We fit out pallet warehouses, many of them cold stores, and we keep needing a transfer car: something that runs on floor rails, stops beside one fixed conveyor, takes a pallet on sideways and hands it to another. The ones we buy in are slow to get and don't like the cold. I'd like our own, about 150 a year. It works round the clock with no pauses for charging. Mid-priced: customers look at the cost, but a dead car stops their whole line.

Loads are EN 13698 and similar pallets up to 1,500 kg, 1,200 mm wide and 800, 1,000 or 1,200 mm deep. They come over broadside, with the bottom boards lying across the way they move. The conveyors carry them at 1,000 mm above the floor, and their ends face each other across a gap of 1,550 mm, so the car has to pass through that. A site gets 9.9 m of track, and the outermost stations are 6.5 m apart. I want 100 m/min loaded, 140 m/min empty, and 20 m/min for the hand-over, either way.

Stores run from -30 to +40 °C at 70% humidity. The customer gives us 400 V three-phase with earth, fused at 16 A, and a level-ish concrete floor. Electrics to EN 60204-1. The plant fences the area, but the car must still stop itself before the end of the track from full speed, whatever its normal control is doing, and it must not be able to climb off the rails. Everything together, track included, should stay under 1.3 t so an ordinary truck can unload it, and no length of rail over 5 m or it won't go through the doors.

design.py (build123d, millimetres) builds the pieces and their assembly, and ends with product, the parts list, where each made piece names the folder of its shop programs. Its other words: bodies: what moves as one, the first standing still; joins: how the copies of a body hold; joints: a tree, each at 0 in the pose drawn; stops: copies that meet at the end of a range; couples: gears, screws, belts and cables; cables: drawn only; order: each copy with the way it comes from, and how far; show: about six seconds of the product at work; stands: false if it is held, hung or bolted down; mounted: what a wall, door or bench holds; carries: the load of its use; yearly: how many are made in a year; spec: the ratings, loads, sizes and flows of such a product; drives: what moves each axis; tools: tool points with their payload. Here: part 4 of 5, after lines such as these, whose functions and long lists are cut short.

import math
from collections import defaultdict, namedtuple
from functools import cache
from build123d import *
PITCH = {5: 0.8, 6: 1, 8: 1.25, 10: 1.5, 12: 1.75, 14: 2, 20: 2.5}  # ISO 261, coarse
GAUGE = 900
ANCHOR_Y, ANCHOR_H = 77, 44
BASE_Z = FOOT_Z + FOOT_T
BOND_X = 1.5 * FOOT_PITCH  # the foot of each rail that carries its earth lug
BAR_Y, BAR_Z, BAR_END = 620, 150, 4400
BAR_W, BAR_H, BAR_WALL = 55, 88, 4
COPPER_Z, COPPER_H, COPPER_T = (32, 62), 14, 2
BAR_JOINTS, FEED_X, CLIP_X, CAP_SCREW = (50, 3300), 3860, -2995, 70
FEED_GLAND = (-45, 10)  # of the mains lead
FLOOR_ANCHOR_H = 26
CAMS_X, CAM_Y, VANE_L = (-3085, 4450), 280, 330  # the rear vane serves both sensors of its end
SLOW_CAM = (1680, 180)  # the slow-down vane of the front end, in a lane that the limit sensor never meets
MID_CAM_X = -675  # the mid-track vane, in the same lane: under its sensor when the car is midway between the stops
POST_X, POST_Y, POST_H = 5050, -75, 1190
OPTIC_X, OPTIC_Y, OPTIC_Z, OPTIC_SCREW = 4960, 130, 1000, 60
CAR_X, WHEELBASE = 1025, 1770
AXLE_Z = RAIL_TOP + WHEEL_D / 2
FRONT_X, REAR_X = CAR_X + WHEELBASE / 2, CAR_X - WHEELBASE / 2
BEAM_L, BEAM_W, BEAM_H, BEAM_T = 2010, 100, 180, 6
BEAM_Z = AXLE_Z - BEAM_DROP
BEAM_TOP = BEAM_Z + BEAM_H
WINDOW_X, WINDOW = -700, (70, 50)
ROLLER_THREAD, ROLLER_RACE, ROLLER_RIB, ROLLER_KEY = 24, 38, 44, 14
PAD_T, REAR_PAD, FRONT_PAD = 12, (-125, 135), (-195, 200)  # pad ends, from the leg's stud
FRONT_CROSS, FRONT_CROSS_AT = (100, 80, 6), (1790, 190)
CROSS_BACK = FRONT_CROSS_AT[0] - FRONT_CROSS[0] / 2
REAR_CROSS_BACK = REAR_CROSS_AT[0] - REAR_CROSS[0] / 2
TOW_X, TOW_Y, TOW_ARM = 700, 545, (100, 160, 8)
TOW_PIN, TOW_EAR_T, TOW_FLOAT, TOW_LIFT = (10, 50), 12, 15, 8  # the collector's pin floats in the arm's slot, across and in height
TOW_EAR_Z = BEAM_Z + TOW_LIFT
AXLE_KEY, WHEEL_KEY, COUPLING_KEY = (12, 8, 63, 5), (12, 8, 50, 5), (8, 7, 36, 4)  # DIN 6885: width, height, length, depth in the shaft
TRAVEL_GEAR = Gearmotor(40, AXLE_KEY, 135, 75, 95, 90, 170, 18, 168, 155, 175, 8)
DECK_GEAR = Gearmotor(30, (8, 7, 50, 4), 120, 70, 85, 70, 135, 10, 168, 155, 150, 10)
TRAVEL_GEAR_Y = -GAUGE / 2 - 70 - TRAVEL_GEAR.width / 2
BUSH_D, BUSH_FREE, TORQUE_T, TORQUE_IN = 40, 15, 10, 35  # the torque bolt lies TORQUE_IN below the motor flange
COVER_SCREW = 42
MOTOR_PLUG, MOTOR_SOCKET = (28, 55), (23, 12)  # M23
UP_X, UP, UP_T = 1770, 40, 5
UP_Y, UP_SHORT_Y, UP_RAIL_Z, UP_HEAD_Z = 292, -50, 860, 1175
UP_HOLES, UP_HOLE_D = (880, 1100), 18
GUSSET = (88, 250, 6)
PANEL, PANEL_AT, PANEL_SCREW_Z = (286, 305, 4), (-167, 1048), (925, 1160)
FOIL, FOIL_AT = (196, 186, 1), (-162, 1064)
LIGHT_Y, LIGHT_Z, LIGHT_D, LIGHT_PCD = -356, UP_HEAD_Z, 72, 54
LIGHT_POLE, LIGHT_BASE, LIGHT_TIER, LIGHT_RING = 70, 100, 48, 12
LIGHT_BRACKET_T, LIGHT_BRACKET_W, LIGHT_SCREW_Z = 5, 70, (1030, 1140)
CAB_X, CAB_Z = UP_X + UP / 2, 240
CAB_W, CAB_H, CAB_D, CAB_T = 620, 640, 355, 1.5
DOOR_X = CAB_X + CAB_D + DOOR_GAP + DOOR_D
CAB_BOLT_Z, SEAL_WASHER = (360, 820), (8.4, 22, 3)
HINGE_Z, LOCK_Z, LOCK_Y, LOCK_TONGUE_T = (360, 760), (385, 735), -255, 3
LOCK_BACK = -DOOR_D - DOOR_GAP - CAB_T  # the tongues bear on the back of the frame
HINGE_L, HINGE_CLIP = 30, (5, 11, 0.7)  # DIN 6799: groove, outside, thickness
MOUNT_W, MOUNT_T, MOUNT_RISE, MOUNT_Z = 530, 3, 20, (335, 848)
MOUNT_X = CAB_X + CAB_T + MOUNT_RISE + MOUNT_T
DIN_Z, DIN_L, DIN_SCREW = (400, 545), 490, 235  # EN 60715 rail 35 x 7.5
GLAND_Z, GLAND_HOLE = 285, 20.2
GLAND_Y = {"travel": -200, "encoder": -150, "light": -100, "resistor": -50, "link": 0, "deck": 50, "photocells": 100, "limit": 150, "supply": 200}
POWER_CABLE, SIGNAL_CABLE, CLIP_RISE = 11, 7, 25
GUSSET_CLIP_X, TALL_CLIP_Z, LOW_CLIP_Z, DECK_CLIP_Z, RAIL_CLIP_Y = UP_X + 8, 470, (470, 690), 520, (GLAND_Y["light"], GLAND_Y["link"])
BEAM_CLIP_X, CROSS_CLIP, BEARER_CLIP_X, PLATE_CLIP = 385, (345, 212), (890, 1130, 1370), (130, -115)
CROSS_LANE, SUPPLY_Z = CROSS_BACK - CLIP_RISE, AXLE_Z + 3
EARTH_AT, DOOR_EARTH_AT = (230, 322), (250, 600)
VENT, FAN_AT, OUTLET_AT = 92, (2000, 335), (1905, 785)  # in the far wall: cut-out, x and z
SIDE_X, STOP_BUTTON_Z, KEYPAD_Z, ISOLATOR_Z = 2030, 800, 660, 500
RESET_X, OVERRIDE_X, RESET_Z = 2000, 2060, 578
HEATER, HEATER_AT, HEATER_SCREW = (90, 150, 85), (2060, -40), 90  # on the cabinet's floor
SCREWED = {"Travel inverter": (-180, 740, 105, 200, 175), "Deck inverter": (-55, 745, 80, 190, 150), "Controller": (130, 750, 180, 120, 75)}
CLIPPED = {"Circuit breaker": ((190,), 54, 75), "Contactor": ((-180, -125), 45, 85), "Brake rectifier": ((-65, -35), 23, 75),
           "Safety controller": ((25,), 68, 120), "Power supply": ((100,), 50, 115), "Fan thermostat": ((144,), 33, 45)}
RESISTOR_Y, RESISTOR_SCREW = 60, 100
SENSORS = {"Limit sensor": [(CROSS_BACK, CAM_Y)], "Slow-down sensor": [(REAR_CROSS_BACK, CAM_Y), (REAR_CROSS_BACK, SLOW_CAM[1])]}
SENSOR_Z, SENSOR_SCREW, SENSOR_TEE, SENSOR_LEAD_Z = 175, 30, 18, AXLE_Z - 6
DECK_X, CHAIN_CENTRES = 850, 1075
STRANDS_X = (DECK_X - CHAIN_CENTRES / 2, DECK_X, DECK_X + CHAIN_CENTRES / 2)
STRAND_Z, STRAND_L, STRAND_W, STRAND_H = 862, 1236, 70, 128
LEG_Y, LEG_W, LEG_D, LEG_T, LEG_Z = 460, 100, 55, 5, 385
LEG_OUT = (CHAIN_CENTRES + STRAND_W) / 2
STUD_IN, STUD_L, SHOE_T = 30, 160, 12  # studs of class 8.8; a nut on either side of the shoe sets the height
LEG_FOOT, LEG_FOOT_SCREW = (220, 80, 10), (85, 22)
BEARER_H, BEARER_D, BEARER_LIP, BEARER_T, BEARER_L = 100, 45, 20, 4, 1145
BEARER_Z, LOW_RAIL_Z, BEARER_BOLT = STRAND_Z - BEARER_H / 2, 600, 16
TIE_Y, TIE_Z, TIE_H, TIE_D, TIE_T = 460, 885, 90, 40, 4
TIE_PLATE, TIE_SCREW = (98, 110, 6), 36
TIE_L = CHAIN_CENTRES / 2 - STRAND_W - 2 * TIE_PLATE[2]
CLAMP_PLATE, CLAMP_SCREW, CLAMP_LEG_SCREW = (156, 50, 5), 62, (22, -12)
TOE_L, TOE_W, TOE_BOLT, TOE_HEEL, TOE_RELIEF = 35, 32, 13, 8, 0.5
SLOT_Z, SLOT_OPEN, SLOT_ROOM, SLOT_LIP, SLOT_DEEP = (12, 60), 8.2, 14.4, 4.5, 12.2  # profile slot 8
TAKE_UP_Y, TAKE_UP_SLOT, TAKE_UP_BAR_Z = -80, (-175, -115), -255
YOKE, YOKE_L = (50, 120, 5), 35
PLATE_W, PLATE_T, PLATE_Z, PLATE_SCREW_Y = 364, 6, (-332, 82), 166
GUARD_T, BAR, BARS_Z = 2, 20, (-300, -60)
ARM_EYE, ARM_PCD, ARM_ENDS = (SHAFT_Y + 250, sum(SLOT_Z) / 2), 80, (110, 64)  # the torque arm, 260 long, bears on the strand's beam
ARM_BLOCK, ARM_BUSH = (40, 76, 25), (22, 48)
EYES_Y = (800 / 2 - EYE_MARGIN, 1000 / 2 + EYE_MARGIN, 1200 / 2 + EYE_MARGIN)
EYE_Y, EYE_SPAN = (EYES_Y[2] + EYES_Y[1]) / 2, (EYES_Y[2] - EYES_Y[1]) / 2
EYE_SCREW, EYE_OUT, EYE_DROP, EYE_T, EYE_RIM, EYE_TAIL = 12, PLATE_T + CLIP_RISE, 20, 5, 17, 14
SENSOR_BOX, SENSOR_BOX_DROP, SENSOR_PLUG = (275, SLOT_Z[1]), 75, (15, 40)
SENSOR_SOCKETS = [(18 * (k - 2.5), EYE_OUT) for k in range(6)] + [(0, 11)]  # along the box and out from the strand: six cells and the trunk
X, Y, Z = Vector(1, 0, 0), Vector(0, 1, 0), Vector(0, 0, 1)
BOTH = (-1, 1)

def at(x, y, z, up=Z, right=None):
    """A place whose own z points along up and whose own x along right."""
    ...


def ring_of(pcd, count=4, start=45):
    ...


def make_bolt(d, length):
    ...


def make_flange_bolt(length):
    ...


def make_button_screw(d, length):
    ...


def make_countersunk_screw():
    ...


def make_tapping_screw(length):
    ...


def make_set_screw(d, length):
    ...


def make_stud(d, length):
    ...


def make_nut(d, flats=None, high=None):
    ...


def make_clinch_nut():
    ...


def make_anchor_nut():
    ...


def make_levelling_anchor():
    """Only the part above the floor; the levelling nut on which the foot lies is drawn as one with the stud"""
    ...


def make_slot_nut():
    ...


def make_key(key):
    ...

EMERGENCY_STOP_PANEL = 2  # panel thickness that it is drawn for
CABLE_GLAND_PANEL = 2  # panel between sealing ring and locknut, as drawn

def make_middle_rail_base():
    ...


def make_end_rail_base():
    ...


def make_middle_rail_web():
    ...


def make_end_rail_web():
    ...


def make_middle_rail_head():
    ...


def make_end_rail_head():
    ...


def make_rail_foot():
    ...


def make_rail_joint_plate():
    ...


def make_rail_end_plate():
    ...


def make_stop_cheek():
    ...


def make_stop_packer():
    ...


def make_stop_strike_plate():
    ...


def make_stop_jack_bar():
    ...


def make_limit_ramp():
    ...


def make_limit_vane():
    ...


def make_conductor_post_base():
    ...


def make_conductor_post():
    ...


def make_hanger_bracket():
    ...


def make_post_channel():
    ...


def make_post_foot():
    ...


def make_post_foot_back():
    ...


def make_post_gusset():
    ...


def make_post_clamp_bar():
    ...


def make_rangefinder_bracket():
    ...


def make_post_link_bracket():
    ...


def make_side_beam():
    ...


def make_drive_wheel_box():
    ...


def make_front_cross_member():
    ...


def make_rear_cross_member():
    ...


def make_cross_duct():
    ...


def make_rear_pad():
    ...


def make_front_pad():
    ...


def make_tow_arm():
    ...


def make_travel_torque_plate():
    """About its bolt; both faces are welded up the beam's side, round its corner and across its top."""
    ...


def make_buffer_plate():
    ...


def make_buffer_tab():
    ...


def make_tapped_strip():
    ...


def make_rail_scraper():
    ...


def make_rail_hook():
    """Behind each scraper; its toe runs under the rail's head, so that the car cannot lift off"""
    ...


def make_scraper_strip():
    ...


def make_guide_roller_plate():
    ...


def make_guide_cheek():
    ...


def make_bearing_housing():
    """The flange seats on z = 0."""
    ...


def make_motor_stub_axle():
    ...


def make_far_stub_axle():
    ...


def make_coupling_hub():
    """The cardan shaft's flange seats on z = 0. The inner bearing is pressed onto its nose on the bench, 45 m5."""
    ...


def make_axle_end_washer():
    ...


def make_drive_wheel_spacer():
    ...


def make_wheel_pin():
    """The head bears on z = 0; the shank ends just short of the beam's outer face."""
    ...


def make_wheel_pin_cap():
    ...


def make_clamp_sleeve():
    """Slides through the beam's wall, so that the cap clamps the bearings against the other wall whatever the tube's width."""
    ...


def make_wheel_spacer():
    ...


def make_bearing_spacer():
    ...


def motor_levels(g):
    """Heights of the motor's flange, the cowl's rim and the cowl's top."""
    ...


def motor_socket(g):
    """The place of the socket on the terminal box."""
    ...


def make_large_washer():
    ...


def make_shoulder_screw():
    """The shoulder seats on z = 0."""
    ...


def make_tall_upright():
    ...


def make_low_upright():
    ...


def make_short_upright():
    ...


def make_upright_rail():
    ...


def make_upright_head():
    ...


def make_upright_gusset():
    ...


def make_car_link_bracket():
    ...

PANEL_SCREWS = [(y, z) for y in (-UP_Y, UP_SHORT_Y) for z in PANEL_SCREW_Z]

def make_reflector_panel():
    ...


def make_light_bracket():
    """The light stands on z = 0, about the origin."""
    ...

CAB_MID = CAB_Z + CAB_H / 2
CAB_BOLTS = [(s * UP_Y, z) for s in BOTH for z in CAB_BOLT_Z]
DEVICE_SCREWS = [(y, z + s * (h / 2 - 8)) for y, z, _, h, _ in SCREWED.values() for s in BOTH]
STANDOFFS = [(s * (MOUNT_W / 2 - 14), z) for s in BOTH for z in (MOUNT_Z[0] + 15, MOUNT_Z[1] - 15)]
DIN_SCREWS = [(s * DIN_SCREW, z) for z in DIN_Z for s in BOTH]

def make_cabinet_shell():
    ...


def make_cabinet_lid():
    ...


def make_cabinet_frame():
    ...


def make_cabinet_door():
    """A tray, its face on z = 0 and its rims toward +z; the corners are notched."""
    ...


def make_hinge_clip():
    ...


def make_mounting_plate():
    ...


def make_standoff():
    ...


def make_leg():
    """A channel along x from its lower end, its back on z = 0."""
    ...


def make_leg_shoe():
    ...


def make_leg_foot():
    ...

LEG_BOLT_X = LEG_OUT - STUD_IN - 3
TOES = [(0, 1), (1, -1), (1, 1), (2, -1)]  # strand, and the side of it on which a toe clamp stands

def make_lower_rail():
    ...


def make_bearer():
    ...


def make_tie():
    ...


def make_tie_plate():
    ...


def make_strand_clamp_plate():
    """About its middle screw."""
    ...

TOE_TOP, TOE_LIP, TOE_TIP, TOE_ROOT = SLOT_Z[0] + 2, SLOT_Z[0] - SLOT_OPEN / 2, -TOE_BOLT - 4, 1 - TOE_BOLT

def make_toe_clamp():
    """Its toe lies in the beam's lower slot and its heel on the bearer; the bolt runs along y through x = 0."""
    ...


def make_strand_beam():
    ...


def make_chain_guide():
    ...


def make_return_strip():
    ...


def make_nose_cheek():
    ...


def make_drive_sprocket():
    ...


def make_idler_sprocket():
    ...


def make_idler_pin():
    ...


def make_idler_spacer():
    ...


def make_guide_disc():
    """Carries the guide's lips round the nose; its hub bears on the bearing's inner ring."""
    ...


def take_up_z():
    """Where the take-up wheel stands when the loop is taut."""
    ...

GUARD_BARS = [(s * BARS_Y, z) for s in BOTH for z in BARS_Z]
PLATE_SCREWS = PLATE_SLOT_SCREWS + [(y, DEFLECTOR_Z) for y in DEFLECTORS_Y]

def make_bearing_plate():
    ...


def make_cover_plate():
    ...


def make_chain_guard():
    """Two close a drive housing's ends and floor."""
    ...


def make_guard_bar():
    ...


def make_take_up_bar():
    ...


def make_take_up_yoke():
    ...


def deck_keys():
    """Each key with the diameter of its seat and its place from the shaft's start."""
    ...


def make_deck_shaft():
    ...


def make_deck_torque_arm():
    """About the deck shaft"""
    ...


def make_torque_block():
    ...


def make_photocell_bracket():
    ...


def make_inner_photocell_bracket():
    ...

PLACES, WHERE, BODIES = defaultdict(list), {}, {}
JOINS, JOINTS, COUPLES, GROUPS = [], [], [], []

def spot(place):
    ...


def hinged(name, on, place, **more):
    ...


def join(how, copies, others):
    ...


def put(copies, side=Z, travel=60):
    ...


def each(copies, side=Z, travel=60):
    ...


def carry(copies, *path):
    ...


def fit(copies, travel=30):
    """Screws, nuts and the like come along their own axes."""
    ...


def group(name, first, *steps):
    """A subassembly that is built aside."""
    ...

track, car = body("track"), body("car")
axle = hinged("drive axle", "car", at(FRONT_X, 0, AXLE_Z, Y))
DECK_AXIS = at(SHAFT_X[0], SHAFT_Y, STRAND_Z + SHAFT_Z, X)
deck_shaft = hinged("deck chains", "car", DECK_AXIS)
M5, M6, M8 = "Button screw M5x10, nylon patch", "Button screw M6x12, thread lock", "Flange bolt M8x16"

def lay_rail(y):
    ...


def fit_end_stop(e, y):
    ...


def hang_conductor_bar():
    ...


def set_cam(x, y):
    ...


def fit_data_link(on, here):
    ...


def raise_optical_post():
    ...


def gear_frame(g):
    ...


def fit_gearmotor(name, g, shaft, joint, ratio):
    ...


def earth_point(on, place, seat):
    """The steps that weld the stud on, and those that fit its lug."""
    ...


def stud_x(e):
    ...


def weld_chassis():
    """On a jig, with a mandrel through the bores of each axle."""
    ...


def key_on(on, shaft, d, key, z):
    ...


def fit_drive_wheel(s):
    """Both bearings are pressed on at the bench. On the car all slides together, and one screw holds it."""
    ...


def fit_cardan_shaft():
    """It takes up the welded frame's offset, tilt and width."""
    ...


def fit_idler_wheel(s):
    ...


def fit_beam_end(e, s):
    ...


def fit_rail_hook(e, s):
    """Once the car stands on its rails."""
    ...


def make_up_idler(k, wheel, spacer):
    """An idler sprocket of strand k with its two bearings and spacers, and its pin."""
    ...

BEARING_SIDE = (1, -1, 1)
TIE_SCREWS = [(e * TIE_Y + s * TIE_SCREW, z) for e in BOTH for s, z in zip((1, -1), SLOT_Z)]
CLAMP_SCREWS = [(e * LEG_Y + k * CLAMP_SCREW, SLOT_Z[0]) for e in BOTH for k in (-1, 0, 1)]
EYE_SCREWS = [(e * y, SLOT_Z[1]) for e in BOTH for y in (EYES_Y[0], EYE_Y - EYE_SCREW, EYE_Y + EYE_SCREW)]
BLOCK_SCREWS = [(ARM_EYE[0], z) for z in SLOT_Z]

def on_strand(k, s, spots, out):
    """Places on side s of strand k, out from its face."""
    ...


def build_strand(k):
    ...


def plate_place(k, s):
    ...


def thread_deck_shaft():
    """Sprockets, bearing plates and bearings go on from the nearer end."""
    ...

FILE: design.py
def close_drive_housing(k):
    here, s = Pos(STRANDS_X[k], 0, STRAND_Z), BEARING_SIDE[k]
    centre, anchor = here * Pos(0, TAKE_UP_Y, take_up_z()), here * Pos(0, TAKE_UP_Y, TAKE_UP_BAR_Z)
    unit, pin = make_up_idler(k, 5, "Idler spacer")
    take_up = group("take-up", car("Take-up yoke", centre), carry(car("Bolt M8x90", centre * Pos(0, 0, YOKE[2] - YOKE[1] / 2)), 93 * Z, 40 * Y), put(unit, Y), pin,
                    put(car("Nut M8", anchor * Pos(0, 0, BAR / 2)), -Z), put(car("Take-up bar", anchor * at(0, 0, 0, X, Z)), -Z), fit(car("Nut M8", anchor * at(0, 0, -BAR / 2, -Z))))
    bars = car("Guard bar", *[here * at(0, y, z, X) for y, z in GUARD_BARS])
    lower = GUARD_BARS + [(TAKE_UP_Y, TAKE_UP_BAR_Z), (TAKE_UP_Y, take_up_z())]
    cover = car("Cover plate", plate_place(k, -s))
    return (fit(car(M8, *on_strand(k, s, PLATE_SCREWS, PLATE_T))) + put(take_up, -s * X, 90) + put(bars, -s * X, 90) + fit(car(M8, *on_strand(k, s, lower, PLATE_T)))
            + [{"put": car("Chain", here), "in_place": "threaded"}] + put(cover, -Z, 430) + fit(car(M8, *on_strand(k, -s, PLATE_SCREWS + lower, PLATE_T)))
            + put(car("Chain guard", *[here * at(0, 0, PLATE_Z[0] + 2, Z, e * X) for e in BOTH]), -Z, 340)
            + fit(car(M6, *[here * at(0, e * (PLATE_W / 2 - 2), z, e * Y) for e in BOTH for z in BARS_Z])))


def fit_ties():
    steps = []
    for x in ((a + b) / 2 for a, b in zip(STRANDS_X, STRANDS_X[1:])):
        for y in (-TIE_Y, TIE_Y):
            tie = car("Tie", at(x, y + TIE_D / 2, TIE_Z, -Y))
            ends = car("Tie plate", *[at(x + u, y, TIE_Z, X) for u in (-TIE_L / 2 - TIE_PLATE[2], TIE_L / 2)])
            join("weld", tie, ends)
            steps += put(group("tie", tie, put(ends[:1], -X), put(ends[1:], X)), Z, 200)
    return steps + fit(car(M8, *[p for k, s in TOES for p in on_strand(k, s, TIE_SCREWS, TIE_PLATE[2])]))


def fit_trestle(s):
    y, foot_z = s * LEG_Y, BEAM_TOP + PAD_T
    bearer, steps, bolts, nuts = car("Bearer", at(DECK_X, y - LEG_W / 2, BEARER_Z, -Y)), [], [], []
    for e in BOTH:
        stud = Pos(stud_x(e), y, 0)
        leg, shoe = car("Leg", at(DECK_X + e * LEG_OUT, y, LEG_Z, -e * X, Z)), car("Leg shoe", stud * at(0, 0, LEG_Z - SHOE_T, Z, -e * X))
        join("weld", leg, shoe)
        foot = group("levelling foot", car("Leg foot", stud * at(0, 0, foot_z, Z, -s * X)), put(car("Levelling stud M20", stud * Pos(0, 0, foot_z + STUD_L))),
                     each(car("Nut M20", stud * Pos(0, 0, foot_z + LEG_FOOT[2]), stud * at(0, 0, LEG_Z - SHOE_T, -Z)), Z, STUD_L))
        steps += put(group("leg", leg, put(shoe, -Z), put(foot, -Z, 100), fit(car("Nut M20", stud * Pos(0, 0, LEG_Z)), 100)), Y)
        for side, z in ((-1, BEARER_Z), (1, LOW_RAIL_Z)):
            faces = [at(DECK_X + e * LEG_BOLT_X, y + side * LEG_W / 2, z + k * BEARER_BOLT, side * Y) for k in BOTH]
            bolts += car("Bolt M10x20", *[p * Pos(0, 0, BEARER_T) for p in faces])
            nuts += car("Nut M10", *[p * at(0, 0, -LEG_T, -Z) for p in faces])
    trestle = group("trestle", bearer, steps, fit(car("Lower rail", at(DECK_X, y + LEG_W / 2, LOW_RAIL_Z, Y))), fit(bolts, 70), fit(nuts, 20))
    toes = [at(STRANDS_X[k] + side * (STRAND_W / 2 + TOE_BOLT), y - (LEG_W + BEARER_D) / 2, STRAND_Z, -side * Y, side * X) for k, side in TOES]
    steps = put(trestle, -Z, 400)
    for toe, (_, side) in zip(car("Toe clamp", *toes), TOES):
        steps += put([toe], side * X)
    steps += carry(car("Nut M8", *[p * at(0, -BEARER_T, 0, -Y) for p in toes]), -35 * Z, -60 * Y, -600 * Z)
    steps += fit(car("Bolt M8x30", *[p * at(0, TOE_TOP, 0, Y) for p in toes]), 35)
    for k, e in ((0, -1), (2, 1)):
        upper, lower = [p for p in CLAMP_SCREWS if s * p[0] > 0], [(y + n * CLAMP_LEG_SCREW[0], CLAMP_LEG_SCREW[1]) for n in BOTH]
        steps += (fit(car("Strand clamp plate", *on_strand(k, e, [(y, SLOT_Z[0])], 0)))
                  + fit(car(M8, *on_strand(k, e, upper, CLAMP_PLATE[2])) + car("Flange bolt M8x20", *on_strand(k, e, lower, CLAMP_PLATE[2])))
                  + carry(car("Nut M8", *[p * at(0, 0, 0, -Z) for p in on_strand(k, e, lower, -LEG_T)]), -25 * e * X, -120 * Z, -140 * e * X, -480 * Z))
    return steps


def fit_photocells():
    brackets = [car(name, *on_strand(1, -1, [(e * y, SLOT_Z[1]) for e in BOTH], 0)) for name, y in (("Photocell bracket", EYE_Y), ("Inner photocell bracket", EYES_Y[0]))]
    eyes = [p * at(0, -EYE_DROP, EYE_OUT, Y) for p in on_strand(1, -1, [(e * y, SLOT_Z[1]) for e in BOTH for y in EYES_Y], 0)]
    box, = on_strand(1, -1, [SENSOR_BOX], 0)
    return (fit(sum(brackets, [])) + fit(car(M8, *on_strand(1, -1, EYE_SCREWS, EYE_T))) + fit(car("Photocell", *eyes))
            + carry(car("Photocell nut", *[p * at(0, 0, -EYE_T, -Z) for p in eyes]), (EYE_T - EYE_TAIL - 1) * Z, -60 * X)
            + fit(car("Sensor junction box", box)) + fit(car(M8, box * Pos(0, 0, 6)))
            + fit(car("Sensor plug", *[box * at(u, -SENSOR_BOX_DROP, out, -Y) for u, out in SENSOR_SOCKETS])))


def build_deck():
    """On a fixture that holds the strands until ties and trestles are on."""
    line = thread_deck_shaft()
    strands = [put(build_strand(k), Z, 200) + close_drive_housing(k) for k in range(3)]
    deck = group("deck", line, *strands, fit_ties(), fit_trestle(-1), fit_trestle(1), fit_photocells(),
                 fit(car("Torque block", *on_strand(2, 1, [ARM_EYE], 0))), fit(car("Bolt M8x35", *on_strand(2, 1, BLOCK_SCREWS, ARM_BLOCK[2])), 40),
                 fit(key_on(deck_shaft, DECK_AXIS, *deck_keys()[3])), fit_gearmotor("Deck", DECK_GEAR, deck_shaft, "deck chains", 20))
    screws = [Pos(stud_x(e) + k * LEG_FOOT_SCREW[0], s * (LEG_Y - LEG_FOOT_SCREW[1]), BEAM_TOP + PAD_T + LEG_FOOT[2]) for e in BOTH for s in BOTH for k in BOTH]
    return put(deck, Z, 1000) + fit(car("Bolt M10x20", *screws))


def hang_door(pins):
    door = hinged("door", "car", HINGES[0], range=[0, 187], after={"lock 1": 90, "lock 2": 90})
    here = at(DOOR_X, 0, CAB_MID, -X, -Y)
    leaf, sockets, seal = door("Cabinet door", here), door("Hinge socket", *HINGES), door("Door seal", here * Pos(0, 0, CAB_T))
    join("weld", leaf, sockets)
    join("glue", leaf, seal)
    stud, lug = earth_point(door, at(DOOR_X - CAB_T, *DOOR_EARTH_AT, -X), leaf)
    steps = put(sockets, Y) + stud + fit(seal) + lug
    for n, z in enumerate(LOCK_Z):
        seat = at(DOOR_X, LOCK_Y, z, X)
        lock, tongue = hinged(f"lock {n + 1}", "door", seat, range=[0, 90]), seat * Pos(0, 0, LOCK_BACK - LOCK_TONGUE_T)
        steps += (put(door("Lock housing", seat) + lock("Lock insert", seat), X) + fit(door("Ring nut M20", seat * at(0, 0, -CAB_T, -Z)))
                  + put(lock("Lock tongue", tongue), -X) + fit(lock(M6, tongue * at(0, 0, 0, -Z))))
    clips = car("Hinge clip", *[p * at(0, 0, HINGE_L + 0.3, Z, -Y) for p in HINGES])  # the locked door cannot be lifted off
    for clip, pin in zip(clips, pins):
        join("snap", [clip], [pin])
    return carry(group("door", leaf, steps), (HINGE_L + 5) * Z, 20 * Y, 100 * X) + put(clips, Y, 20)


HINGES = [Pos(CAB_X + CAB_D - 6, CAB_W / 2 + 7, z) for z in HINGE_Z]
POWER_GLANDS = ("travel", "deck", "supply")


def build_cabinet():
    here = at(CAB_X, 0, CAB_MID, X)
    shell, frame = car("Cabinet shell", here), car("Cabinet frame", here * Pos(0, 0, CAB_D - CAB_T))
    lids = car("Cabinet lid", *[Pos(CAB_X + (CAB_D - CAB_T) / 2, 0, z) for z in (CAB_Z, CAB_Z + CAB_H - CAB_T)])
    pins, standoffs = car("Hinge pin", *HINGES), car("Standoff M8", *[at(CAB_X + CAB_T, y, z, X) for y, z in STANDOFFS])
    studs, lugs = zip(*[earth_point(car, place, shell) for place in (at(CAB_X + CAB_T, *EARTH_AT, X), at(CAB_X, *EARTH_AT, -X))])
    floor = [Pos(HEATER_AT[0], HEATER_AT[1] + s * HEATER_SCREW, CAB_Z + CAB_T) for s in BOTH]
    feet = car("Standoff M8", *floor)
    vents = [car(name, at(x, CAB_W / 2, z, Y))[0] for name, (x, z) in (("Filter fan", FAN_AT), ("Outlet filter", OUTLET_AT))]
    join("weld", lids + frame + pins + standoffs, shell)
    join("weld", feet, lids[:1])
    join("snap", vents, shell)
    join("weld", frame, lids)
    holes = [at(CAB_X, y, GLAND_Z, -X) for y in GLAND_Y.values()]
    box = group("cabinet", shell, fit(standoffs), *studs, put(lids[:1], -Z), fit(feet), put(lids[1:]), put(frame, X), put(pins, Y), *lugs,
                *[put([car(f"Cable gland {part}", p)[0] for part in ("body", "seal", "dome nut")], -X) for p in holes],
                put(car("Cable gland locknut", *[p * Pos(0, 0, CABLE_GLAND_PANEL - CAB_T) for p in holes]), X))
    rails = car("DIN rail", *[at(MOUNT_X, 0, z, X) for z in DIN_Z])
    screwed = [car(name, at(MOUNT_X, y, z, X))[0] for name, (y, z, *_) in SCREWED.items()]
    terminals = car("Terminal row", at(MOUNT_X, 0, DIN_Z[0], X))
    clipped = [copy for name, (ys, *_) in CLIPPED.items() for copy in car(name, *[at(MOUNT_X, y, DIN_Z[1], X) for y in ys])]
    join("snap", terminals, rails[:1])
    join("snap", clipped, rails[1:])
    board, nuts = car("Mounting plate", here * Pos(0, 0, CAB_T + MOUNT_RISE)), car("Clinch nut M5", *[at(MOUNT_X - MOUNT_T, y, z, -X) for y, z in DEVICE_SCREWS + DIN_SCREWS])
    join("press", nuts, board)
    panel = group("switchgear", board, fit(nuts), fit(rails + screwed),
                  fit(car(M5, *[at(MOUNT_X + t, y, z, X) for t, spots in ((4, DEVICE_SCREWS), (1, DIN_SCREWS)) for y, z in spots])), fit(terminals + clipped))
    steps = (put(box, X, 200) + fit(car("Bolt M8x55", *[at(CAB_X - UP, y, z, -X) for y, z in CAB_BOLTS]), 65)
             + [step for y, z in CAB_BOLTS for piece, out in (("Sealing washer", 0), ("Nut M8", SEAL_WASHER[2]))
                for step in carry(car(piece, at(CAB_X + CAB_T + out, y, z, X)), 30 * X, -y / 2 * Y, CAB_D * X)]
             + put(panel, X, 400) + fit(car(M8, *[at(MOUNT_X, y, z, X) for y, z in STANDOFFS]))
             + carry(car("Cabinet heater", Pos(*HEATER_AT, CAB_Z + CAB_T + MOUNT_RISE)), 30 * Z, 200 * X) + fit(car(M8, *[p * Pos(0, 0, MOUNT_RISE + 4) for p in floor])))
    for name, x, z in (("Operator panel", SIDE_X, KEYPAD_Z), ("Isolator", SIDE_X, ISOLATOR_Z), ("Reset button", RESET_X, RESET_Z), ("Override key switch", OVERRIDE_X, RESET_Z)):
        seat = at(x, CAB_W / 2, z, Y)
        steps += fit(car(name, seat)) + fit(car(f"{name} rear block", seat * at(0, 0, -CAB_T, -Z)))
    wall = at(SIDE_X, CAB_W / 2, STOP_BUTTON_Z, Y)
    seat = wall * Pos(0, 0, EMERGENCY_STOP_PANEL - CAB_T)
    return (steps + fit(vents, 50) + fit(car("Stop button disc", wall)) + fit(car("Stop button body", seat) + car("Stop button head", seat))
            + each(car("Stop button nut", seat) + car("Stop button contacts", seat), -Y) + hang_door(pins))


def dress_upright():
    panel, foil = car("Reflector panel", at(CAB_X, *PANEL_AT, X)), car("Reflector foil", at(CAB_X + PANEL[2], *FOIL_AT, X))
    join("glue", panel, foil)
    here = Pos(UP_X, LIGHT_Y, LIGHT_Z)
    light, z = car("Stack light foot", here) + car("Stack light pole", here * Pos(0, 0, 14)) + car("Stack light base", here * Pos(0, 0, LIGHT_POLE)), LIGHT_POLE + LIGHT_BASE
    for colour in ("clear", "green", "red"):
        light += car(f"Stack light {colour} tier", here * Pos(0, 0, z)) + car("Stack light ring", here * Pos(0, 0, z + LIGHT_TIER))
        z += LIGHT_TIER + LIGHT_RING
    bush, plugs = car("Cable bush", at(UP_X, UP / 2 - UP_Y, UP_HOLES[1], Y)), []
    join("press", bush, ["Tall upright-1"])
    for tube, y, high, s in (("Upright head-1", -UP_Y, UP_HEAD_Z, -1), ("Upright head-1", UP_SHORT_Y, UP_HEAD_Z, 1), ("Upright rail-1", UP_Y, UP_RAIL_Z, 1)):
        plugs += car("Upright plug", at(UP_X, y + s * UP / 2, high + UP / 2, s * Y))
        join("press", plugs[-1:], [tube])
    return (fit(bush + plugs, 50) + fit(panel) + fit(car(M5, *[at(CAB_X + PANEL[2], y, z, X) for y, z in PANEL_SCREWS])) + fit(foil)
            + put(car("Light bracket", here), -Y) + fit(car(M5, *[at(UP_X, -UP_Y - UP / 2 - LIGHT_BRACKET_T, z, -Y) for z in LIGHT_SCREW_Z]))
            + put(light) + fit(car(M5, *[here * Pos(*p, 5) for p in ring_of(LIGHT_PCD)]), 15)
            + fit_data_link(car, at(UP_X - UP / 2, OPTIC_Y, OPTIC_Z, X)))


# The lanes in which the cables are clipped
UP_LANE, GUSSET_LANE, DECK_LANE = UP_X - UP / 2 - CLIP_RISE, -UP_Y - UP / 2 - GUSSET[2] - CLIP_RISE, UP_Y - UP / 2 - CLIP_RISE
BEARER_LANE, PLATE_LANE = (LEG_Y - (LEG_W + BEARER_D) / 2, STRAND_Z - BEARER_H - CLIP_RISE), (DECK_X - STRAND_W / 2 - EYE_OUT, STRAND_Z + PLATE_CLIP[1])
BEAM_LANE = (GAUGE + BEAM_W) / 2 + CLIP_RISE


def fit_cable_ways():
    """Grommets in the far beam, and screwed clips: the way that each seat faces, the way that the cable runs, and points on the cable."""
    windows = car("Window grommet", *[at(CAR_X + WINDOW_X, (GAUGE + s * BEAM_W) / 2, AXLE_Z, s * Y) for s in BOTH])
    outlet = car("Beam grommet", at(CROSS_LANE, (GAUGE - BEAM_W) / 2, AXLE_Z, -Y))
    join("press", windows, ["Side beam-2"])
    join("press", outlet, ["Drive wheel box-2"])
    seats = [(Y, X, [(BEAM_CLIP_X, BEAM_LANE, SUPPLY_Z)]),
             (-Y, X, [(GUSSET_CLIP_X, GUSSET_LANE, GLAND_Z)]),
             (-Y, Z, [(UP_X, DECK_LANE, DECK_CLIP_Z)]),
             (-X, Z, [(CROSS_LANE, *CROSS_CLIP), (UP_LANE, -UP_Y, TALL_CLIP_Z), *[(UP_LANE, y, UP_RAIL_Z + UP / 2) for y in RAIL_CLIP_Y], *[(UP_LANE, UP_Y, z) for z in LOW_CLIP_Z]]),
             (-Z, X, [(x, *BEARER_LANE) for x in BEARER_CLIP_X]),
             (-X, Y, [(PLATE_LANE[0], s * PLATE_CLIP[0], PLATE_LANE[1]) for s in BOTH])]
    clips = car("Cable clip", *[at(*p, facing, along) * Pos(0, 0, -CLIP_RISE) for facing, along, points in seats for p in points])
    return [step for copy in windows + outlet + clips for step in fit([copy], 15)]


def build_car():
    resistor = car("Braking resistor", at(CROSS_BACK, RESISTOR_Y, FRONT_CROSS_AT[1], -X, -Y))
    switches = [car(name, at(x, y, SENSOR_Z, -X, -Y))[0] for name, places in SENSORS.items() for x, y in places]
    spots = [(CROSS_BACK, RESISTOR_Y + s * RESISTOR_SCREW, FRONT_CROSS_AT[1]) for s in BOTH]
    spots += [(x, y + s * SENSOR_SCREW, SENSOR_Z) for places in SENSORS.values() for x, y in places for s in BOTH]
    return group("car", weld_chassis(), *[fit_drive_wheel(s) for s in BOTH], fit_cardan_shaft(), *[fit_idler_wheel(s) for s in BOTH],
                 *[fit_beam_end(e, s) for e in BOTH for s in BOTH], fit_gearmotor("Travel", TRAVEL_GEAR, axle, "drive axle", 15.7),
                 fit(resistor + switches), fit(car(M6, *[at(x - 4, y, z, -X) for x, y, z in spots])), build_cabinet(), dress_upright(), build_deck(),
                 fit_cable_ways())


def run_in_collector():
    """Two shoes run on each strip, so that the earth holds when one lifts (EN 60204-1, 12.7.2)."""
    here = Pos(TOW_X, BAR_Y, BAR_Z)
    collector = car("Collector trolley", here) + car("Collector carbon shoe", *[here * at(e * 38, 0, z, Z, s * X) for e in BOTH for s in BOTH for z in COPPER_Z])
    steps = put(collector, -X, TOW_X + BAR_END + 150) + fit(car("Towing pin", Pos(TOW_X, TOW_Y, TOW_EAR_Z + TOW_EAR_T)), 70)
    for e in BOTH:
        end = at(e * BAR_END, BAR_Y, BAR_Z, Z, e * X)
        steps += put(track("Conductor end cap", end), e * X, 100) + fit(track("Tapping screw 4.2x13", end * Pos(-CAP_SCREW, 0, BAR_H + 6)))
    return steps


ON_SITE = (lay_rail(-GAUGE / 2) + lay_rail(GAUGE / 2) + hang_conductor_bar() + set_cam(CAMS_X[0], CAM_Y) + set_cam(CAMS_X[1], CAM_Y) + set_cam(*SLOW_CAM) + set_cam(MID_CAM_X, SLOW_CAM[1])
           + raise_optical_post() + put(build_car(), Z, 1200) + [step for e in BOTH for s in BOTH for step in fit_rail_hook(e, s)]
           + run_in_collector() + [step for e in BOTH for s in BOTH for step in fit_end_stop(e, s * GAUGE / 2)])
COUPLES.insert(0, {"follows": "drive axle", "drive": "travel", "between": ["Tyre-1", "Middle rail head-1"], "friction": True})


# ==== Cables

def lead(d, *corners, on="car", to=None, finish="black rubber"):
    """A cable through corners, each rounded to 3.3 diameters; its last corner and its end may lie on another body."""
    points = [Vector(*p) for p in corners]
    points = [p for p, q in zip(points, points[1:]) if (q - p).length > 0.1] + points[-1:]
    ways = [(b - a).normalized() for a, b in zip(points, points[1:])]
    through = [(points[0], ways[0])]
    for p, a, b in zip(points[1:], ways, ways[1:]):
        through += [(p - a * 3.3 * d, a), (p + b * 3.3 * d, b)]
    through.append((points[-1], ways[-1]))
    bodies = [on] * (len(through) - 3) + [to or on] * 3
    return {"d": d, "finish": finish, "through": [[b, [round(v, 1) for v in p], [round(v, 4) for v in w]] for b, (p, w) in zip(bodies, through)]}


TERMINAL_X, TERMINAL_LOW, TERMINAL_TOP = MOUNT_X + 26, DIN_Z[0] - 28, DIN_Z[0] + 28
ROW_LOW, ROW_TOP = DIN_Z[1] - 45, DIN_Z[1] + 45


def field_cable(name, x, *corners):
    """From its terminals through its gland back to x, and on."""
    y = GLAND_Y[name]
    return lead(POWER_CABLE if name in POWER_GLANDS else SIGNAL_CABLE, (TERMINAL_X, y, TERMINAL_LOW), (TERMINAL_X, y, GLAND_Z), (x, y, GLAND_Z), *corners)


def underside(name):
    _, z, _, h, _ = SCREWED[name]
    return z - h / 2 + 16


def riser(d, name, lane, x, y, *end):
    """From the terminals of a field cable forward to x, across to y, and up."""
    start = GLAND_Y[name]
    return lead(d, (TERMINAL_X, start, TERMINAL_TOP), (TERMINAL_X, start, lane), (x, start, lane), (x, y, lane), *end)


def bridge(d, x, y0, z0, lane, y1, z1, finish="black rubber"):
    return lead(d, (x, y0, z0), (x, y0, lane), (x, y1, lane), (x, y1, z1), finish=finish)


def photocell_cable(e, n):
    """From cell n at the end e down to its lane, and up to its plug. A cell over a bearer has an angled lead."""
    (x, lane), y, z = PLATE_LANE, e * EYES_Y[n], STRAND_Z + SLOT_Z[1]
    tail, low, socket = z - EYE_DROP - EYE_TAIL, lane + 4 * (1 - n), SENSOR_BOX[0] + e * SENSOR_SOCKETS[5 - n][0]
    bearer = e * LEG_Y - (LEG_W + BEARER_D) / 2
    drop = bearer - e * BEARER_D if abs(y - bearer) < BEARER_D else y
    start = [(x, y, tail)] if drop == y else [(x, y - e * 9, tail + 2.5), (x, drop, tail + 2.5)]
    return lead(4, *start, (x, drop, low), (x, socket, low), (x, socket, z - SENSOR_BOX_DROP - SENSOR_PLUG[1]))


def through_beam(d, x, y, z):
    """The corners of a cable that lies inside the far beam, from the window to the grommet."""
    floor = BEAM_Z + BEAM_T + d / 2 + 1
    return (x, y, z), (x + 80, y, z), (x + 200, y, floor), (CROSS_LANE - 200, y, floor), (CROSS_LANE - 80, y, z), (CROSS_LANE, y, z)


def plug_end(g):
    return spot(gear_frame(g) * Pos(g.offset, 0, 0) * motor_socket(g) * Pos(0, 0, MOTOR_PLUG[1]))

def cables():
    motor_x, motor_r = FRONT_X + TRAVEL_GEAR.offset, TRAVEL_GEAR.d / 2
    travel, deck, encoder_z = plug_end(TRAVEL_GEAR), plug_end(DECK_GEAR), AXLE_Z + motor_levels(TRAVEL_GEAR)[1] + 115
    feed_x, feed_z = FEED_X + FEED_GLAND[0], BAR_Z + FEED_GLAND[1]
    behind = TRAVEL_GEAR_Y + motor_r + 25
    wall, blue, plc = CAB_W / 2 - CAB_T, "blue plastic", underside("Controller")
    hub, lug = (DECK_X - STRAND_W / 2 - SENSOR_SOCKETS[-1][1], SENSOR_BOX[0]), CAB_X + CAB_T + 7
    window, collector, slow_x = CAR_X + WINDOW_X - 10, TOW_EAR_Z + 9, REAR_CROSS_BACK - CLIP_RISE
    tail, green, door_lug, door_z = EARTH_AT[0] - 26, "green plastic", DOOR_X - CAB_T - 6, DOOR_EARTH_AT[1]
    return [
        field_cable("travel", CROSS_LANE, (CROSS_LANE, GUSSET_LANE, GLAND_Z), (travel[0], GUSSET_LANE, GLAND_Z), (travel[0], GUSSET_LANE, travel[2]), travel),
        field_cable("encoder", UP_LANE, (UP_LANE, -150, 420), (UP_LANE, -UP_Y, 420), (UP_LANE, -UP_Y, 510), (UP_LANE, behind, 510), (motor_x, behind, 510),
                    (motor_x, behind, encoder_z), (motor_x, TRAVEL_GEAR_Y + 29, encoder_z)),
        field_cable("light", UP_LANE, (UP_LANE, -100, 980), (UP_X, -100, 980), (UP_X, -100, UP_HOLES[1]), (UP_X, LIGHT_Y, UP_HOLES[1]), (UP_X, LIGHT_Y, LIGHT_Z + LIGHT_POLE)),
        field_cable("resistor", 1670, (1670, -50, 190), (1670, 10, 190), (CROSS_BACK - 26, 10, 190)),
        field_cable("link", UP_LANE, (UP_LANE, 0, 950), (1785, 0, 950), (1785, OPTIC_Y - 45, 950)),
        field_cable("deck", 1690, (1690, 50, 380), (1690, DECK_LANE, 380), (UP_X, DECK_LANE, 380), (UP_X, DECK_LANE, deck[2]), (UP_X, *deck[1:]), deck),
        field_cable("photocells", UP_LANE, (UP_LANE, 100, 420), (UP_LANE, UP_Y, 420), (UP_LANE, UP_Y, BEARER_LANE[1]), (UP_LANE, *BEARER_LANE), (hub[0], *BEARER_LANE),
                    (*hub, BEARER_LANE[1]), (*hub, STRAND_Z + SLOT_Z[1] - SENSOR_BOX_DROP - SENSOR_PLUG[1])),
        field_cable("supply", CROSS_LANE, (CROSS_LANE, CROSS_CLIP[0], GLAND_Z), (CROSS_LANE, CROSS_CLIP[0], SUPPLY_Z), *through_beam(POWER_CABLE, window, GAUGE / 2, SUPPLY_Z)[::-1],
                    (window, BEAM_LANE, SUPPLY_Z), (BEAM_CLIP_X + 45, BEAM_LANE, SUPPLY_Z), (BEAM_CLIP_X + 115, BEAM_LANE, collector),
                    (TOW_X - 100, BAR_Y, collector), (TOW_X - 50, BAR_Y, collector)),
        field_cable("limit", CROSS_LANE, (CROSS_LANE, GLAND_Y["limit"], 238), (CROSS_LANE, CAM_Y, 238), (CROSS_LANE, CAM_Y, SENSOR_Z + 2)),
        lead(5, (slow_x, CAM_Y + SENSOR_TEE, SENSOR_LEAD_Z), *through_beam(5, slow_x, GAUGE / 2 - 20, SENSOR_LEAD_Z), (CROSS_LANE, CAM_Y + SENSOR_TEE, SENSOR_LEAD_Z)),
        lead(5, (slow_x, SLOW_CAM[1] + SENSOR_TEE, SENSOR_LEAD_Z), (slow_x, CAM_Y - SENSOR_TEE, SENSOR_LEAD_Z)),
        *[photocell_cable(e, n) for e in BOTH for n in range(3)],
        # 400 V: isolator, breaker, two contactors in series, inverters, motors
        riser(5, "supply", 450, SIDE_X - 12, 150, (SIDE_X - 12, 150, ISOLATOR_Z), (SIDE_X - 12, wall - 70, ISOLATOR_Z)),
        lead(5, (SIDE_X + 12, wall - 70, ISOLATOR_Z), (SIDE_X + 12, 200, ISOLATOR_Z), (SIDE_X + 12, 200, 615), (1850, 200, 615), (1850, 200, ROW_TOP)),
        bridge(5, 1826, 205, ROW_LOW, 470, -125, ROW_LOW),
        bridge(5, 1850, -125, ROW_TOP, 612, -180, ROW_TOP),
        lead(5, (1860, -190, ROW_LOW), (1860, -190, 478), (1920, -190, 478), (1920, -190, underside("Travel inverter"))),
        lead(5, (1860, -170, ROW_LOW), (1860, -170, 478), (1920, -170, 478), (1920, -85, 478), (1920, -85, underside("Deck inverter"))),
        riser(5, "travel", 450, 1960, -200, (1960, -200, underside("Travel inverter"))),
        riser(3, "encoder", 450, 1975, -150, (1975, -150, underside("Travel inverter"))),
        riser(4, "resistor", 458, 1960, -170, (1960, -170, underside("Travel inverter"))),
        riser(5, "deck", 466, 1945, -35, (1945, -35, underside("Deck inverter"))),
        # Brakes: fed behind the contactors, and led out in the motor cables
        bridge(3, 1850, -165, ROW_LOW, 486, -70, ROW_LOW),
        bridge(3, 1850, -65, ROW_TOP, 606, -35, ROW_TOP),
        bridge(3, 1833, -62, ROW_LOW, 462, -185, TERMINAL_TOP),
        bridge(3, 1833, -35, ROW_LOW, 455, 35, TERMINAL_TOP),
        bridge(3, 1862, -70, ROW_TOP, 630, -140, underside("Travel inverter"), blue),
        lead(3, (1862, -30, ROW_TOP), (1862, -30, underside("Deck inverter")), finish=blue),
        # 24 V: supply, controller, safety controller, contactor coils, stop button, operator panel, field bus, fan
        bridge(3, 1850, 178, ROW_LOW, 484, 112, ROW_LOW),
        lead(3, (1840, 112, ROW_TOP), (1840, 112, plc), finish=blue),
        bridge(3, 1840, 85, ROW_TOP, 606, 30, ROW_TOP, blue),
        bridge(3, 1830, 20, ROW_TOP, 622, -110, ROW_TOP, blue),
        bridge(3, 1824, 25, ROW_TOP, 628, -165, ROW_TOP, blue),
        lead(4, (SIDE_X, wall - 45, STOP_BUTTON_Z), (SIDE_X, 25, STOP_BUTTON_Z), (SIDE_X, 25, 625), (1875, 25, 625), (1875, 25, ROW_TOP), finish=blue),
        riser(3, "limit", 476, 1880, 25, (1880, 25, ROW_LOW)),
        lead(4, (SIDE_X, wall - 46, KEYPAD_Z), (SIDE_X, 190, KEYPAD_Z), (1860, 190, KEYPAD_Z), (1860, 190, plc), finish=blue),
        *[riser(3, name, lane, x, y, (x, y, 650), (1860, y, 650), (1860, y, plc)) for name, lane, x, y in (("light", 442, 1968, 50), ("link", 448, 1956, 62), ("photocells", 454, 1940, 100))],
        lead(4, (1875, 40, 780), (1875, -15, 780), finish=blue),
        lead(4, (1875, -95, 780), (1875, -127.5, 780), finish=blue),
        bridge(2, 1835, 118, ROW_LOW, 488, 136, ROW_LOW, "red plastic"),
        lead(2, (1835, 156, ROW_LOW), (1835, 156, 490), (1875, 156, 490), (1875, 156, FAN_AT[1] + 3), (FAN_AT[0], 156, FAN_AT[1] + 3), (FAN_AT[0], CAB_W / 2 - 40, FAN_AT[1] + 3),
             finish="red plastic"),
        lead(2, (1875, 120, ROW_LOW), (1875, 120, FAN_AT[1] - 3), (FAN_AT[0], 120, FAN_AT[1] - 3), (FAN_AT[0], CAB_W / 2 - 40, FAN_AT[1] - 3), finish=blue),
        # Safety controller: reset button, override key, encoder, safe torque off of both inverters, and the bus to the controller
        *[lead(3, (x, wall - 46, RESET_Z), (x, y, RESET_Z), (MOUNT_X + 84, y, RESET_Z), finish=blue) for x, y in ((RESET_X, 40), (OVERRIDE_X, 10))],
        riser(3, "encoder", 440, 1890, 5, (1890, 5, ROW_LOW)),
        bridge(3, 1885, 0, ROW_TOP, 640, -25, underside("Deck inverter"), blue),
        bridge(3, 1892, 8, ROW_TOP, 634, -150, underside("Travel inverter"), blue),
        lead(3, (1872, 55, ROW_TOP), (1872, 55, plc), finish=blue),
        # Cabinet heater
        lead(3, (1862, 192, ROW_LOW), (1862, 192, 478), (1900, 192, 478), (1900, 192, 300), (HEATER_AT[0] - 30, 192, 300), (HEATER_AT[0] - 30, HEATER_AT[1] + HEATER[1] / 2, 300)),
        # Earth: from its terminals to the studs of cabinet and door, and from the cabinet to the chassis; the motors have theirs in their cables
        lead(4, (TERMINAL_X, 170, TERMINAL_LOW), (TERMINAL_X, 170, EARTH_AT[1]), (lug, 170, EARTH_AT[1]), (lug, tail, EARTH_AT[1]), finish=green),
        lead(4, (TERMINAL_X, 182, TERMINAL_LOW), (TERMINAL_X, 182, 350), (2110, 182, 350), (2110, 182, door_z), (door_lug, 182, door_z),
             (door_lug, DOOR_EARTH_AT[0] - 26, door_z), to="door", finish=green),
        lead(4, (CAB_X - 6, tail, EARTH_AT[1]), (CAB_X - 6, 176, EARTH_AT[1]), (CROSS_BACK - 6, 176, EARTH_AT[1]), (CROSS_BACK - 6, 176, FRONT_CROSS_AT[1]),
             (CROSS_BACK - 6, tail, FRONT_CROSS_AT[1]), finish=green),
        # Fixed side: the rails' earth, mains to the feed box, and the two optical units down the post, all into the floor
        *[lead(4, (BOND_X, y + 34, BASE_Z + 3), (BOND_X, y + 55, BASE_Z + 3), (BOND_X, y + 55, 0), on="track", finish=green) for y in (ANCHOR_Y - GAUGE / 2, ANCHOR_Y + GAUGE / 2)],
        lead(13, (feed_x, BAR_Y + 44, feed_z), (feed_x, BAR_Y + 200, feed_z), (feed_x, BAR_Y + 200, 0), on="track"),
        lead(6, (POST_X - 14, POST_Y - 100, OPTIC_Z + 30), (POST_X + 15, POST_Y - 100, OPTIC_Z + 30), (POST_X + 15, POST_Y - 100, 1075), (POST_X + 15, POST_Y - 20, 1075), (POST_X + 15, POST_Y - 20, 0), on="track"),
        lead(6, (OPTIC_X - 37, OPTIC_Y, OPTIC_Z - 72.5), (OPTIC_X - 37, OPTIC_Y, 895), (OPTIC_X - 37, 30, 895), (POST_X, 30, 895),
             (POST_X, POST_Y + 20, 895), (POST_X, POST_Y + 20, 0), on="track"),
    ]


# ==== The product

BLUE, ORANGE, WHITE, RED, MOTOR_GREY = "#22345c paint", "#d2541e paint", "#ececea paint", "#f0443a paint", "#c9cacb paint"
ZINC, PALE, BLACKENED, GREEN = "zinc steel", "#eeeeee paint", "blackened steel", "#2f6b35 plastic"
STEEL, FREE_CUTTING = "mild steel S235", "free-cutting steel 11SMnPb30"
TRAVEL_UNIT = "helical-bevel gearbox 15.7:1, hollow shaft 40, with induction motor 400 V 2.6 kW 2500 rpm at 87 Hz, brake 20 N m and safety encoder"
DECK_UNIT = "helical-bevel gearbox 20:1, hollow shaft 30, with induction motor 400 V 1.5 kW 1420 rpm, brake 20 N m"
DRIVE_WHEEL = "drive wheel 200 x 50, polyurethane 92 Shore A cast onto an iron centre, bore 40 H7 with keyway, 1000 kg"
IDLER_WHEEL = "heavy-duty wheel 200 x 50, polyurethane 92 Shore A cast onto an iron centre, seats 52 x 15, 1200 kg"
CARDAN = "cardan shaft with sliding spline, ISO 7646 flanges 90, 700 +/- 20 long, 900 N m"
CONDUCTOR = "enclosed conductor line, 4-pole, 400 V 60 A, IP23, complete with hangers and line feed"
COLLECTOR = "double current collector 4-pole 40 A, two sprung carbon shoes a pole"
UCFL = "oval flanged bearing unit UCFL206, shaft 30, bolts 117 apart"
TRACK_ROLLER = "stud-type track roller bearing KRE 72 PP, 72 x 29, eccentric collar 28, stud M24 x 1.5"
RANGEFINDER, DATA_LINK = "laser distance sensor 24 V, 40 m", "infrared data transceiver module 24 V, Ethernet, 40 m"
STACK_LIGHT = "LED stack light 24 V 6 W, three tiers, on a pole"
GLAND = "cable gland M20 x 1.5, cable 7 to 13 mm, nylon, IP68"
HINGE, LOCK = "weld-on lift-off hinge 12 x 60", "quarter-turn cabinet lock"
STOP_BUTTON = "emergency stop button 22 mm, 40 mm head, twist release, 2 NC"
OPERATOR_PANEL, ISOLATOR = "touch panel 3.5 inch 24 V for a 22 mm hole", "main isolator switch 3-pole 400 V 25 A"
RESET_BUTTON, KEY_SWITCH = "blue reset button for a 22 mm hole, with one make contact", "panel key switch 22 mm, 2 positions, spring return, 2 NO"


def made(folder, material, finish):
    return {"folder": folder, "material": material, "finish": finish}


def bought(name, material, finish, grams, *threads, **more):
    return {"bought": name, "material": material, "finish": finish, "grams": grams, **({"threads": list(threads)} if threads else {}), **more}


def thread(male, d, z0, z1, pitch=None):
    return {"male": male, "d": d, "pitch": pitch or PITCH[d], "from": [0, 0, z0], "to": [0, 0, z1]}


def tapped(d, start, end):
    return {"male": False, "d": d, "pitch": PITCH[d], "from": list(start), "to": list(end)}


def case_threads(g):
    face, z = -g.width / 2, g.above - TORQUE_IN
    torque = [tapped(12, (-g.back, 0, z), (24 - g.back, 0, z))] if g is TRAVEL_GEAR else [tapped(8, (u, -face, v), (u, -face - 18, v)) for u, v in ring_of(ARM_PCD)]
    return torque + [tapped(6, (0, face, s * COVER_SCREW), (0, face + 12, s * COVER_SCREW)) for s in BOTH]


def socket_thread(g):
    d, length = MOTOR_SOCKET
    return {"male": True, "d": d, "pitch": 1, "from": spot(motor_socket(g)), "to": spot(motor_socket(g) * Pos(0, 0, length))}


def copies(piece, shape):
    return [Part(shape.wrapped.Moved(place.wrapped)) for place in PLACES[piece]]


if __name__ == "__main__":
    assembly = Compound(children=[
        *copies("Middle rail base", make_middle_rail_base()),  # Middle rail base
        *copies("End rail base", make_end_rail_base()),  # End rail base
        *copies("Middle rail web", make_middle_rail_web()),  # Middle rail web
        *copies("End rail web", make_end_rail_web()),  # End rail web
        *copies("Middle rail head", make_middle_rail_head()),  # Middle rail head
        *copies("End rail head", make_end_rail_head()),  # End rail head
        *copies("Rail foot", make_rail_foot()),  # Rail foot
        *copies("Rail joint plate", make_rail_joint_plate()),  # Rail joint plate
        *copies("Rail end plate", make_rail_end_plate()),  # Rail end plate
        *copies("Stop strike plate", make_stop_strike_plate()),  # Stop strike plate
        *copies("Stop cheek", make_stop_cheek()),  # Stop cheek
        *copies("Stop packer", make_stop_packer()),  # Stop packer
        *copies("Stop jack bar", make_stop_jack_bar()),  # Stop jack bar
        *copies("Limit ramp", make_limit_ramp()),  # Limit ramp
        *copies("Limit vane", make_limit_vane()),  # Limit vane
        *copies("Conductor post base", make_conductor_post_base()),  # Conductor post base
        *copies("Conductor post", make_conductor_post()),  # Conductor post
        *copies("Hanger bracket", make_hanger_bracket()),  # Hanger bracket
        *copies("Post channel", make_post_channel()),  # Post channel
        *copies("Post foot", make_post_foot()),  # Post foot
        *copies("Post foot back", make_post_foot_back()),  # Post foot back
        *copies("Post gusset", make_post_gusset()),  # Post gusset
        *copies("Post clamp bar", make_post_clamp_bar()),  # Post clamp bar
        *copies("Rangefinder bracket", make_rangefinder_bracket()),  # Rangefinder bracket
        *copies("Post link bracket", make_post_link_bracket()),  # Post link bracket
        *copies("Side beam", make_side_beam()),  # Side beam
        *copies("Drive wheel box", make_drive_wheel_box()),  # Drive wheel box
        *copies("Front cross member", make_front_cross_member()),  # Front cross member
        *copies("Rear cross member", make_rear_cross_member()),  # Rear cross member
        *copies("Cross duct", make_cross_duct()),  # Cross duct
        *copies("Tow arm", make_tow_arm()),  # Tow arm
        *copies("Travel torque plate", make_travel_torque_plate()),  # Travel torque plate
        *copies("Rear pad", make_rear_pad()),  # Rear pad
        *copies("Front pad", make_front_pad()),  # Front pad
        *copies("Tall upright", make_tall_upright()),  # Tall upright
        *copies("Low upright", make_low_upright()),  # Low upright
        *copies("Short upright", make_short_upright()),  # Short upright
        *copies("Upright rail", make_upright_rail()),  # Upright rail
        *copies("Upright head", make_upright_head()),  # Upright head
        *copies("Upright gusset", make_upright_gusset()),  # Upright gusset
        *copies("Car link bracket", make_car_link_bracket()),  # Car link bracket
        *copies("Buffer plate", make_buffer_plate()),  # Buffer plate
        *copies("Buffer tab", make_buffer_tab()),  # Buffer tab
        *copies("Tapped strip", make_tapped_strip()),  # Tapped strip
        *copies("Guide roller plate", make_guide_roller_plate()),  # Guide roller plate
        *copies("Guide cheek", make_guide_cheek()),  # Guide cheek
        *copies("Rail hook", make_rail_hook()),  # Rail hook
        *copies("Rail scraper", make_rail_scraper()),  # Rail scraper
        *copies("Scraper strip", make_scraper_strip()),  # Scraper strip
        *copies("Bearing housing", make_bearing_housing()),  # Bearing housing
        *copies("Motor stub axle", make_motor_stub_axle()),  # Motor stub axle
        *copies("Far stub axle", make_far_stub_axle()),  # Far stub axle
        *copies("Coupling hub", make_coupling_hub()),  # Coupling hub
        *copies("Drive wheel spacer", make_drive_wheel_spacer()),  # Drive wheel spacer
        *copies("Axle end washer", make_axle_end_washer()),  # Axle end washer
        *copies("Wheel pin", make_wheel_pin()),  # Wheel pin
        *copies("Wheel pin cap", make_wheel_pin_cap()),  # Wheel pin cap
        *copies("Clamp sleeve", make_clamp_sleeve()),  # Clamp sleeve
        *copies("Wheel spacer", make_wheel_spacer()),  # Wheel spacer
        *copies("Bearing spacer", make_bearing_spacer()),  # Bearing spacer
        *copies("Reflector panel", make_reflector_panel()),  # Reflector panel
        *copies("Light bracket", make_light_bracket()),  # Light bracket
        *copies("Cabinet shell", make_cabinet_shell()),  # Cabinet shell
        *copies("Cabinet lid", make_cabinet_lid()),  # Cabinet lid
        *copies("Cabinet frame", make_cabinet_frame()),  # Cabinet frame
        *copies("Cabinet door", make_cabinet_door()),  # Cabinet door
        *copies("Mounting plate", make_mounting_plate()),  # Mounting plate
        *copies("Leg", make_leg()),  # Leg
        *copies("Leg shoe", make_leg_shoe()),  # Leg shoe
        *copies("Leg foot", make_leg_foot()),  # Leg foot
        *copies("Bearer", make_bearer()),  # Bearer
        *copies("Lower rail", make_lower_rail()),  # Lower rail
        *copies("Tie", make_tie()),  # Tie
        *copies("Tie plate", make_tie_plate()),  # Tie plate
        *copies("Strand clamp plate", make_strand_clamp_plate()),  # Strand clamp plate
        *copies("Toe clamp", make_toe_clamp()),  # Toe clamp
        *copies("Strand beam", make_strand_beam()),  # Strand beam
        *copies("Chain guide", make_chain_guide()),  # Chain guide
        *copies("Return strip", make_return_strip()),  # Return strip
        *copies("Guide disc", make_guide_disc()),  # Guide disc
        *copies("Nose cheek", make_nose_cheek()),  # Nose cheek
        *copies("Drive sprocket", make_drive_sprocket()),  # Drive sprocket
        *copies("Idler sprocket", make_idler_sprocket()),  # Idler sprocket
        *copies("Idler pin", make_idler_pin()),  # Idler pin
        *copies("Idler spacer", make_idler_spacer()),  # Idler spacer
        *copies("Bearing plate", make_bearing_plate()),  # Bearing plate
        *copies("Cover plate", make_cover_plate()),  # Cover plate
        *copies("Deck torque arm", make_deck_torque_arm()),  # Deck torque arm
        *copies("Torque block", make_torque_block()),  # Torque block
        *copies("Chain guard", make_chain_guard()),  # Chain guard
        *copies("Guard bar", make_guard_bar()),  # Guard bar
        *copies("Take-up bar", make_take_up_bar()),  # Take-up bar
        *copies("Take-up yoke", make_take_up_yoke()),  # Take-up yoke
        *copies("Deck shaft", make_deck_shaft()),  # Deck shaft
        *copies("Photocell bracket", make_photocell_bracket()),  # Photocell bracket
        *copies("Inner photocell bracket", make_inner_photocell_bracket()),  # Inner photocell bracket
        *copies("Bolt M6x16", make_bolt(6, 16)),  # Bolt M6x16
        *copies("Bolt M8x25", make_bolt(8, 25)),  # Bolt M8x25
        *copies("Bolt M8x30", make_bolt(8, 30)),  # Bolt M8x30
        *copies("Bolt M8x35", make_bolt(8, 35)),  # Bolt M8x35
        *copies("Bolt M8x55", make_bolt(8, 55)),  # Bolt M8x55
        *copies("Bolt M8x90", make_bolt(8, 90)),  # Bolt M8x90
        *copies("Bolt M10x20", make_bolt(10, 20)),  # Bolt M10x20
        *copies("Bolt M12x30", make_bolt(12, 30)),  # Bolt M12x30
        *copies("Bolt M12x60", make_bolt(12, 60)),  # Bolt M12x60
        *copies("Bolt M12x120", make_bolt(12, 120)),  # Bolt M12x120
        *copies("Bolt M14x35", make_bolt(14, 35)),  # Bolt M14x35
        *copies("Nut M6", make_nut(6)),  # Nut M6
        *copies("Nut M8", make_nut(8)),  # Nut M8
        *copies("Nut M10", make_nut(10)),  # Nut M10
        *copies("Nut M12", make_nut(12)),  # Nut M12
        *copies("Nut M14", make_nut(14)),  # Nut M14
        *copies("Nut M20", make_nut(20)),  # Nut M20
        *copies("Button screw M5x10, nylon patch", make_button_screw(5, 10)),  # Button screw M5x10, nylon patch
        *copies("Button screw M6x10, thread lock", make_button_screw(6, 10)),  # Button screw M6x10, thread lock
        *copies("Button screw M6x12, thread lock", make_button_screw(6, 12)),  # Button screw M6x12, thread lock
        *copies("Set screw M6x8", make_set_screw(6, 8)),  # Set screw M6x8
        *copies("Tapping screw 4.2x13", make_tapping_screw(13)),  # Tapping screw 4.2x13
        *copies("Tapping screw 4.2x32", make_tapping_screw(32)),  # Tapping screw 4.2x32
        *copies("Nut M24x1.5", make_nut(ROLLER_THREAD, 36, 21.5)),  # Nut M24x1.5
        *copies("Washer nut M12", make_anchor_nut()),  # Washer nut M12
        *copies("Hinge clip", make_hinge_clip()),  # Hinge clip
        *copies("Clinch nut M5", make_clinch_nut()),  # Clinch nut M5
        *copies("Countersunk screw M6x16", make_countersunk_screw()),  # Countersunk screw M6x16
        *copies("Levelling stud M20", make_stud(20, STUD_L)),  # Levelling stud M20
        *copies("Flange bolt M8x16", make_flange_bolt(16)),  # Flange bolt M8x16
        *copies("Flange bolt M8x20", make_flange_bolt(20)),  # Flange bolt M8x20
        *copies("Levelling anchor", make_levelling_anchor()),  # Levelling anchor
        *copies("Floor anchor", make_stud(12, FLOOR_ANCHOR_H)),  # Floor anchor
        *copies("Slot nut M8", make_slot_nut()),  # Slot nut M8
        *copies("Large washer M16", make_large_washer()),  # Large washer M16
        *copies("Shoulder screw 16x40", make_shoulder_screw()),  # Shoulder screw 16x40
        *copies("Ring nut M20", make_nut(20, 26, 6)),  # Ring nut M20
        *copies("Standoff M8", make_standoff()),  # Standoff M8
        *copies("Key 12x8x63", make_key(AXLE_KEY)),  # Key 12x8x63
        *copies("Key 12x8x50", make_key(WHEEL_KEY)),  # Key 12x8x50
        *copies("Key 8x7x36", make_key(COUPLING_KEY)),  # Key 8x7x36
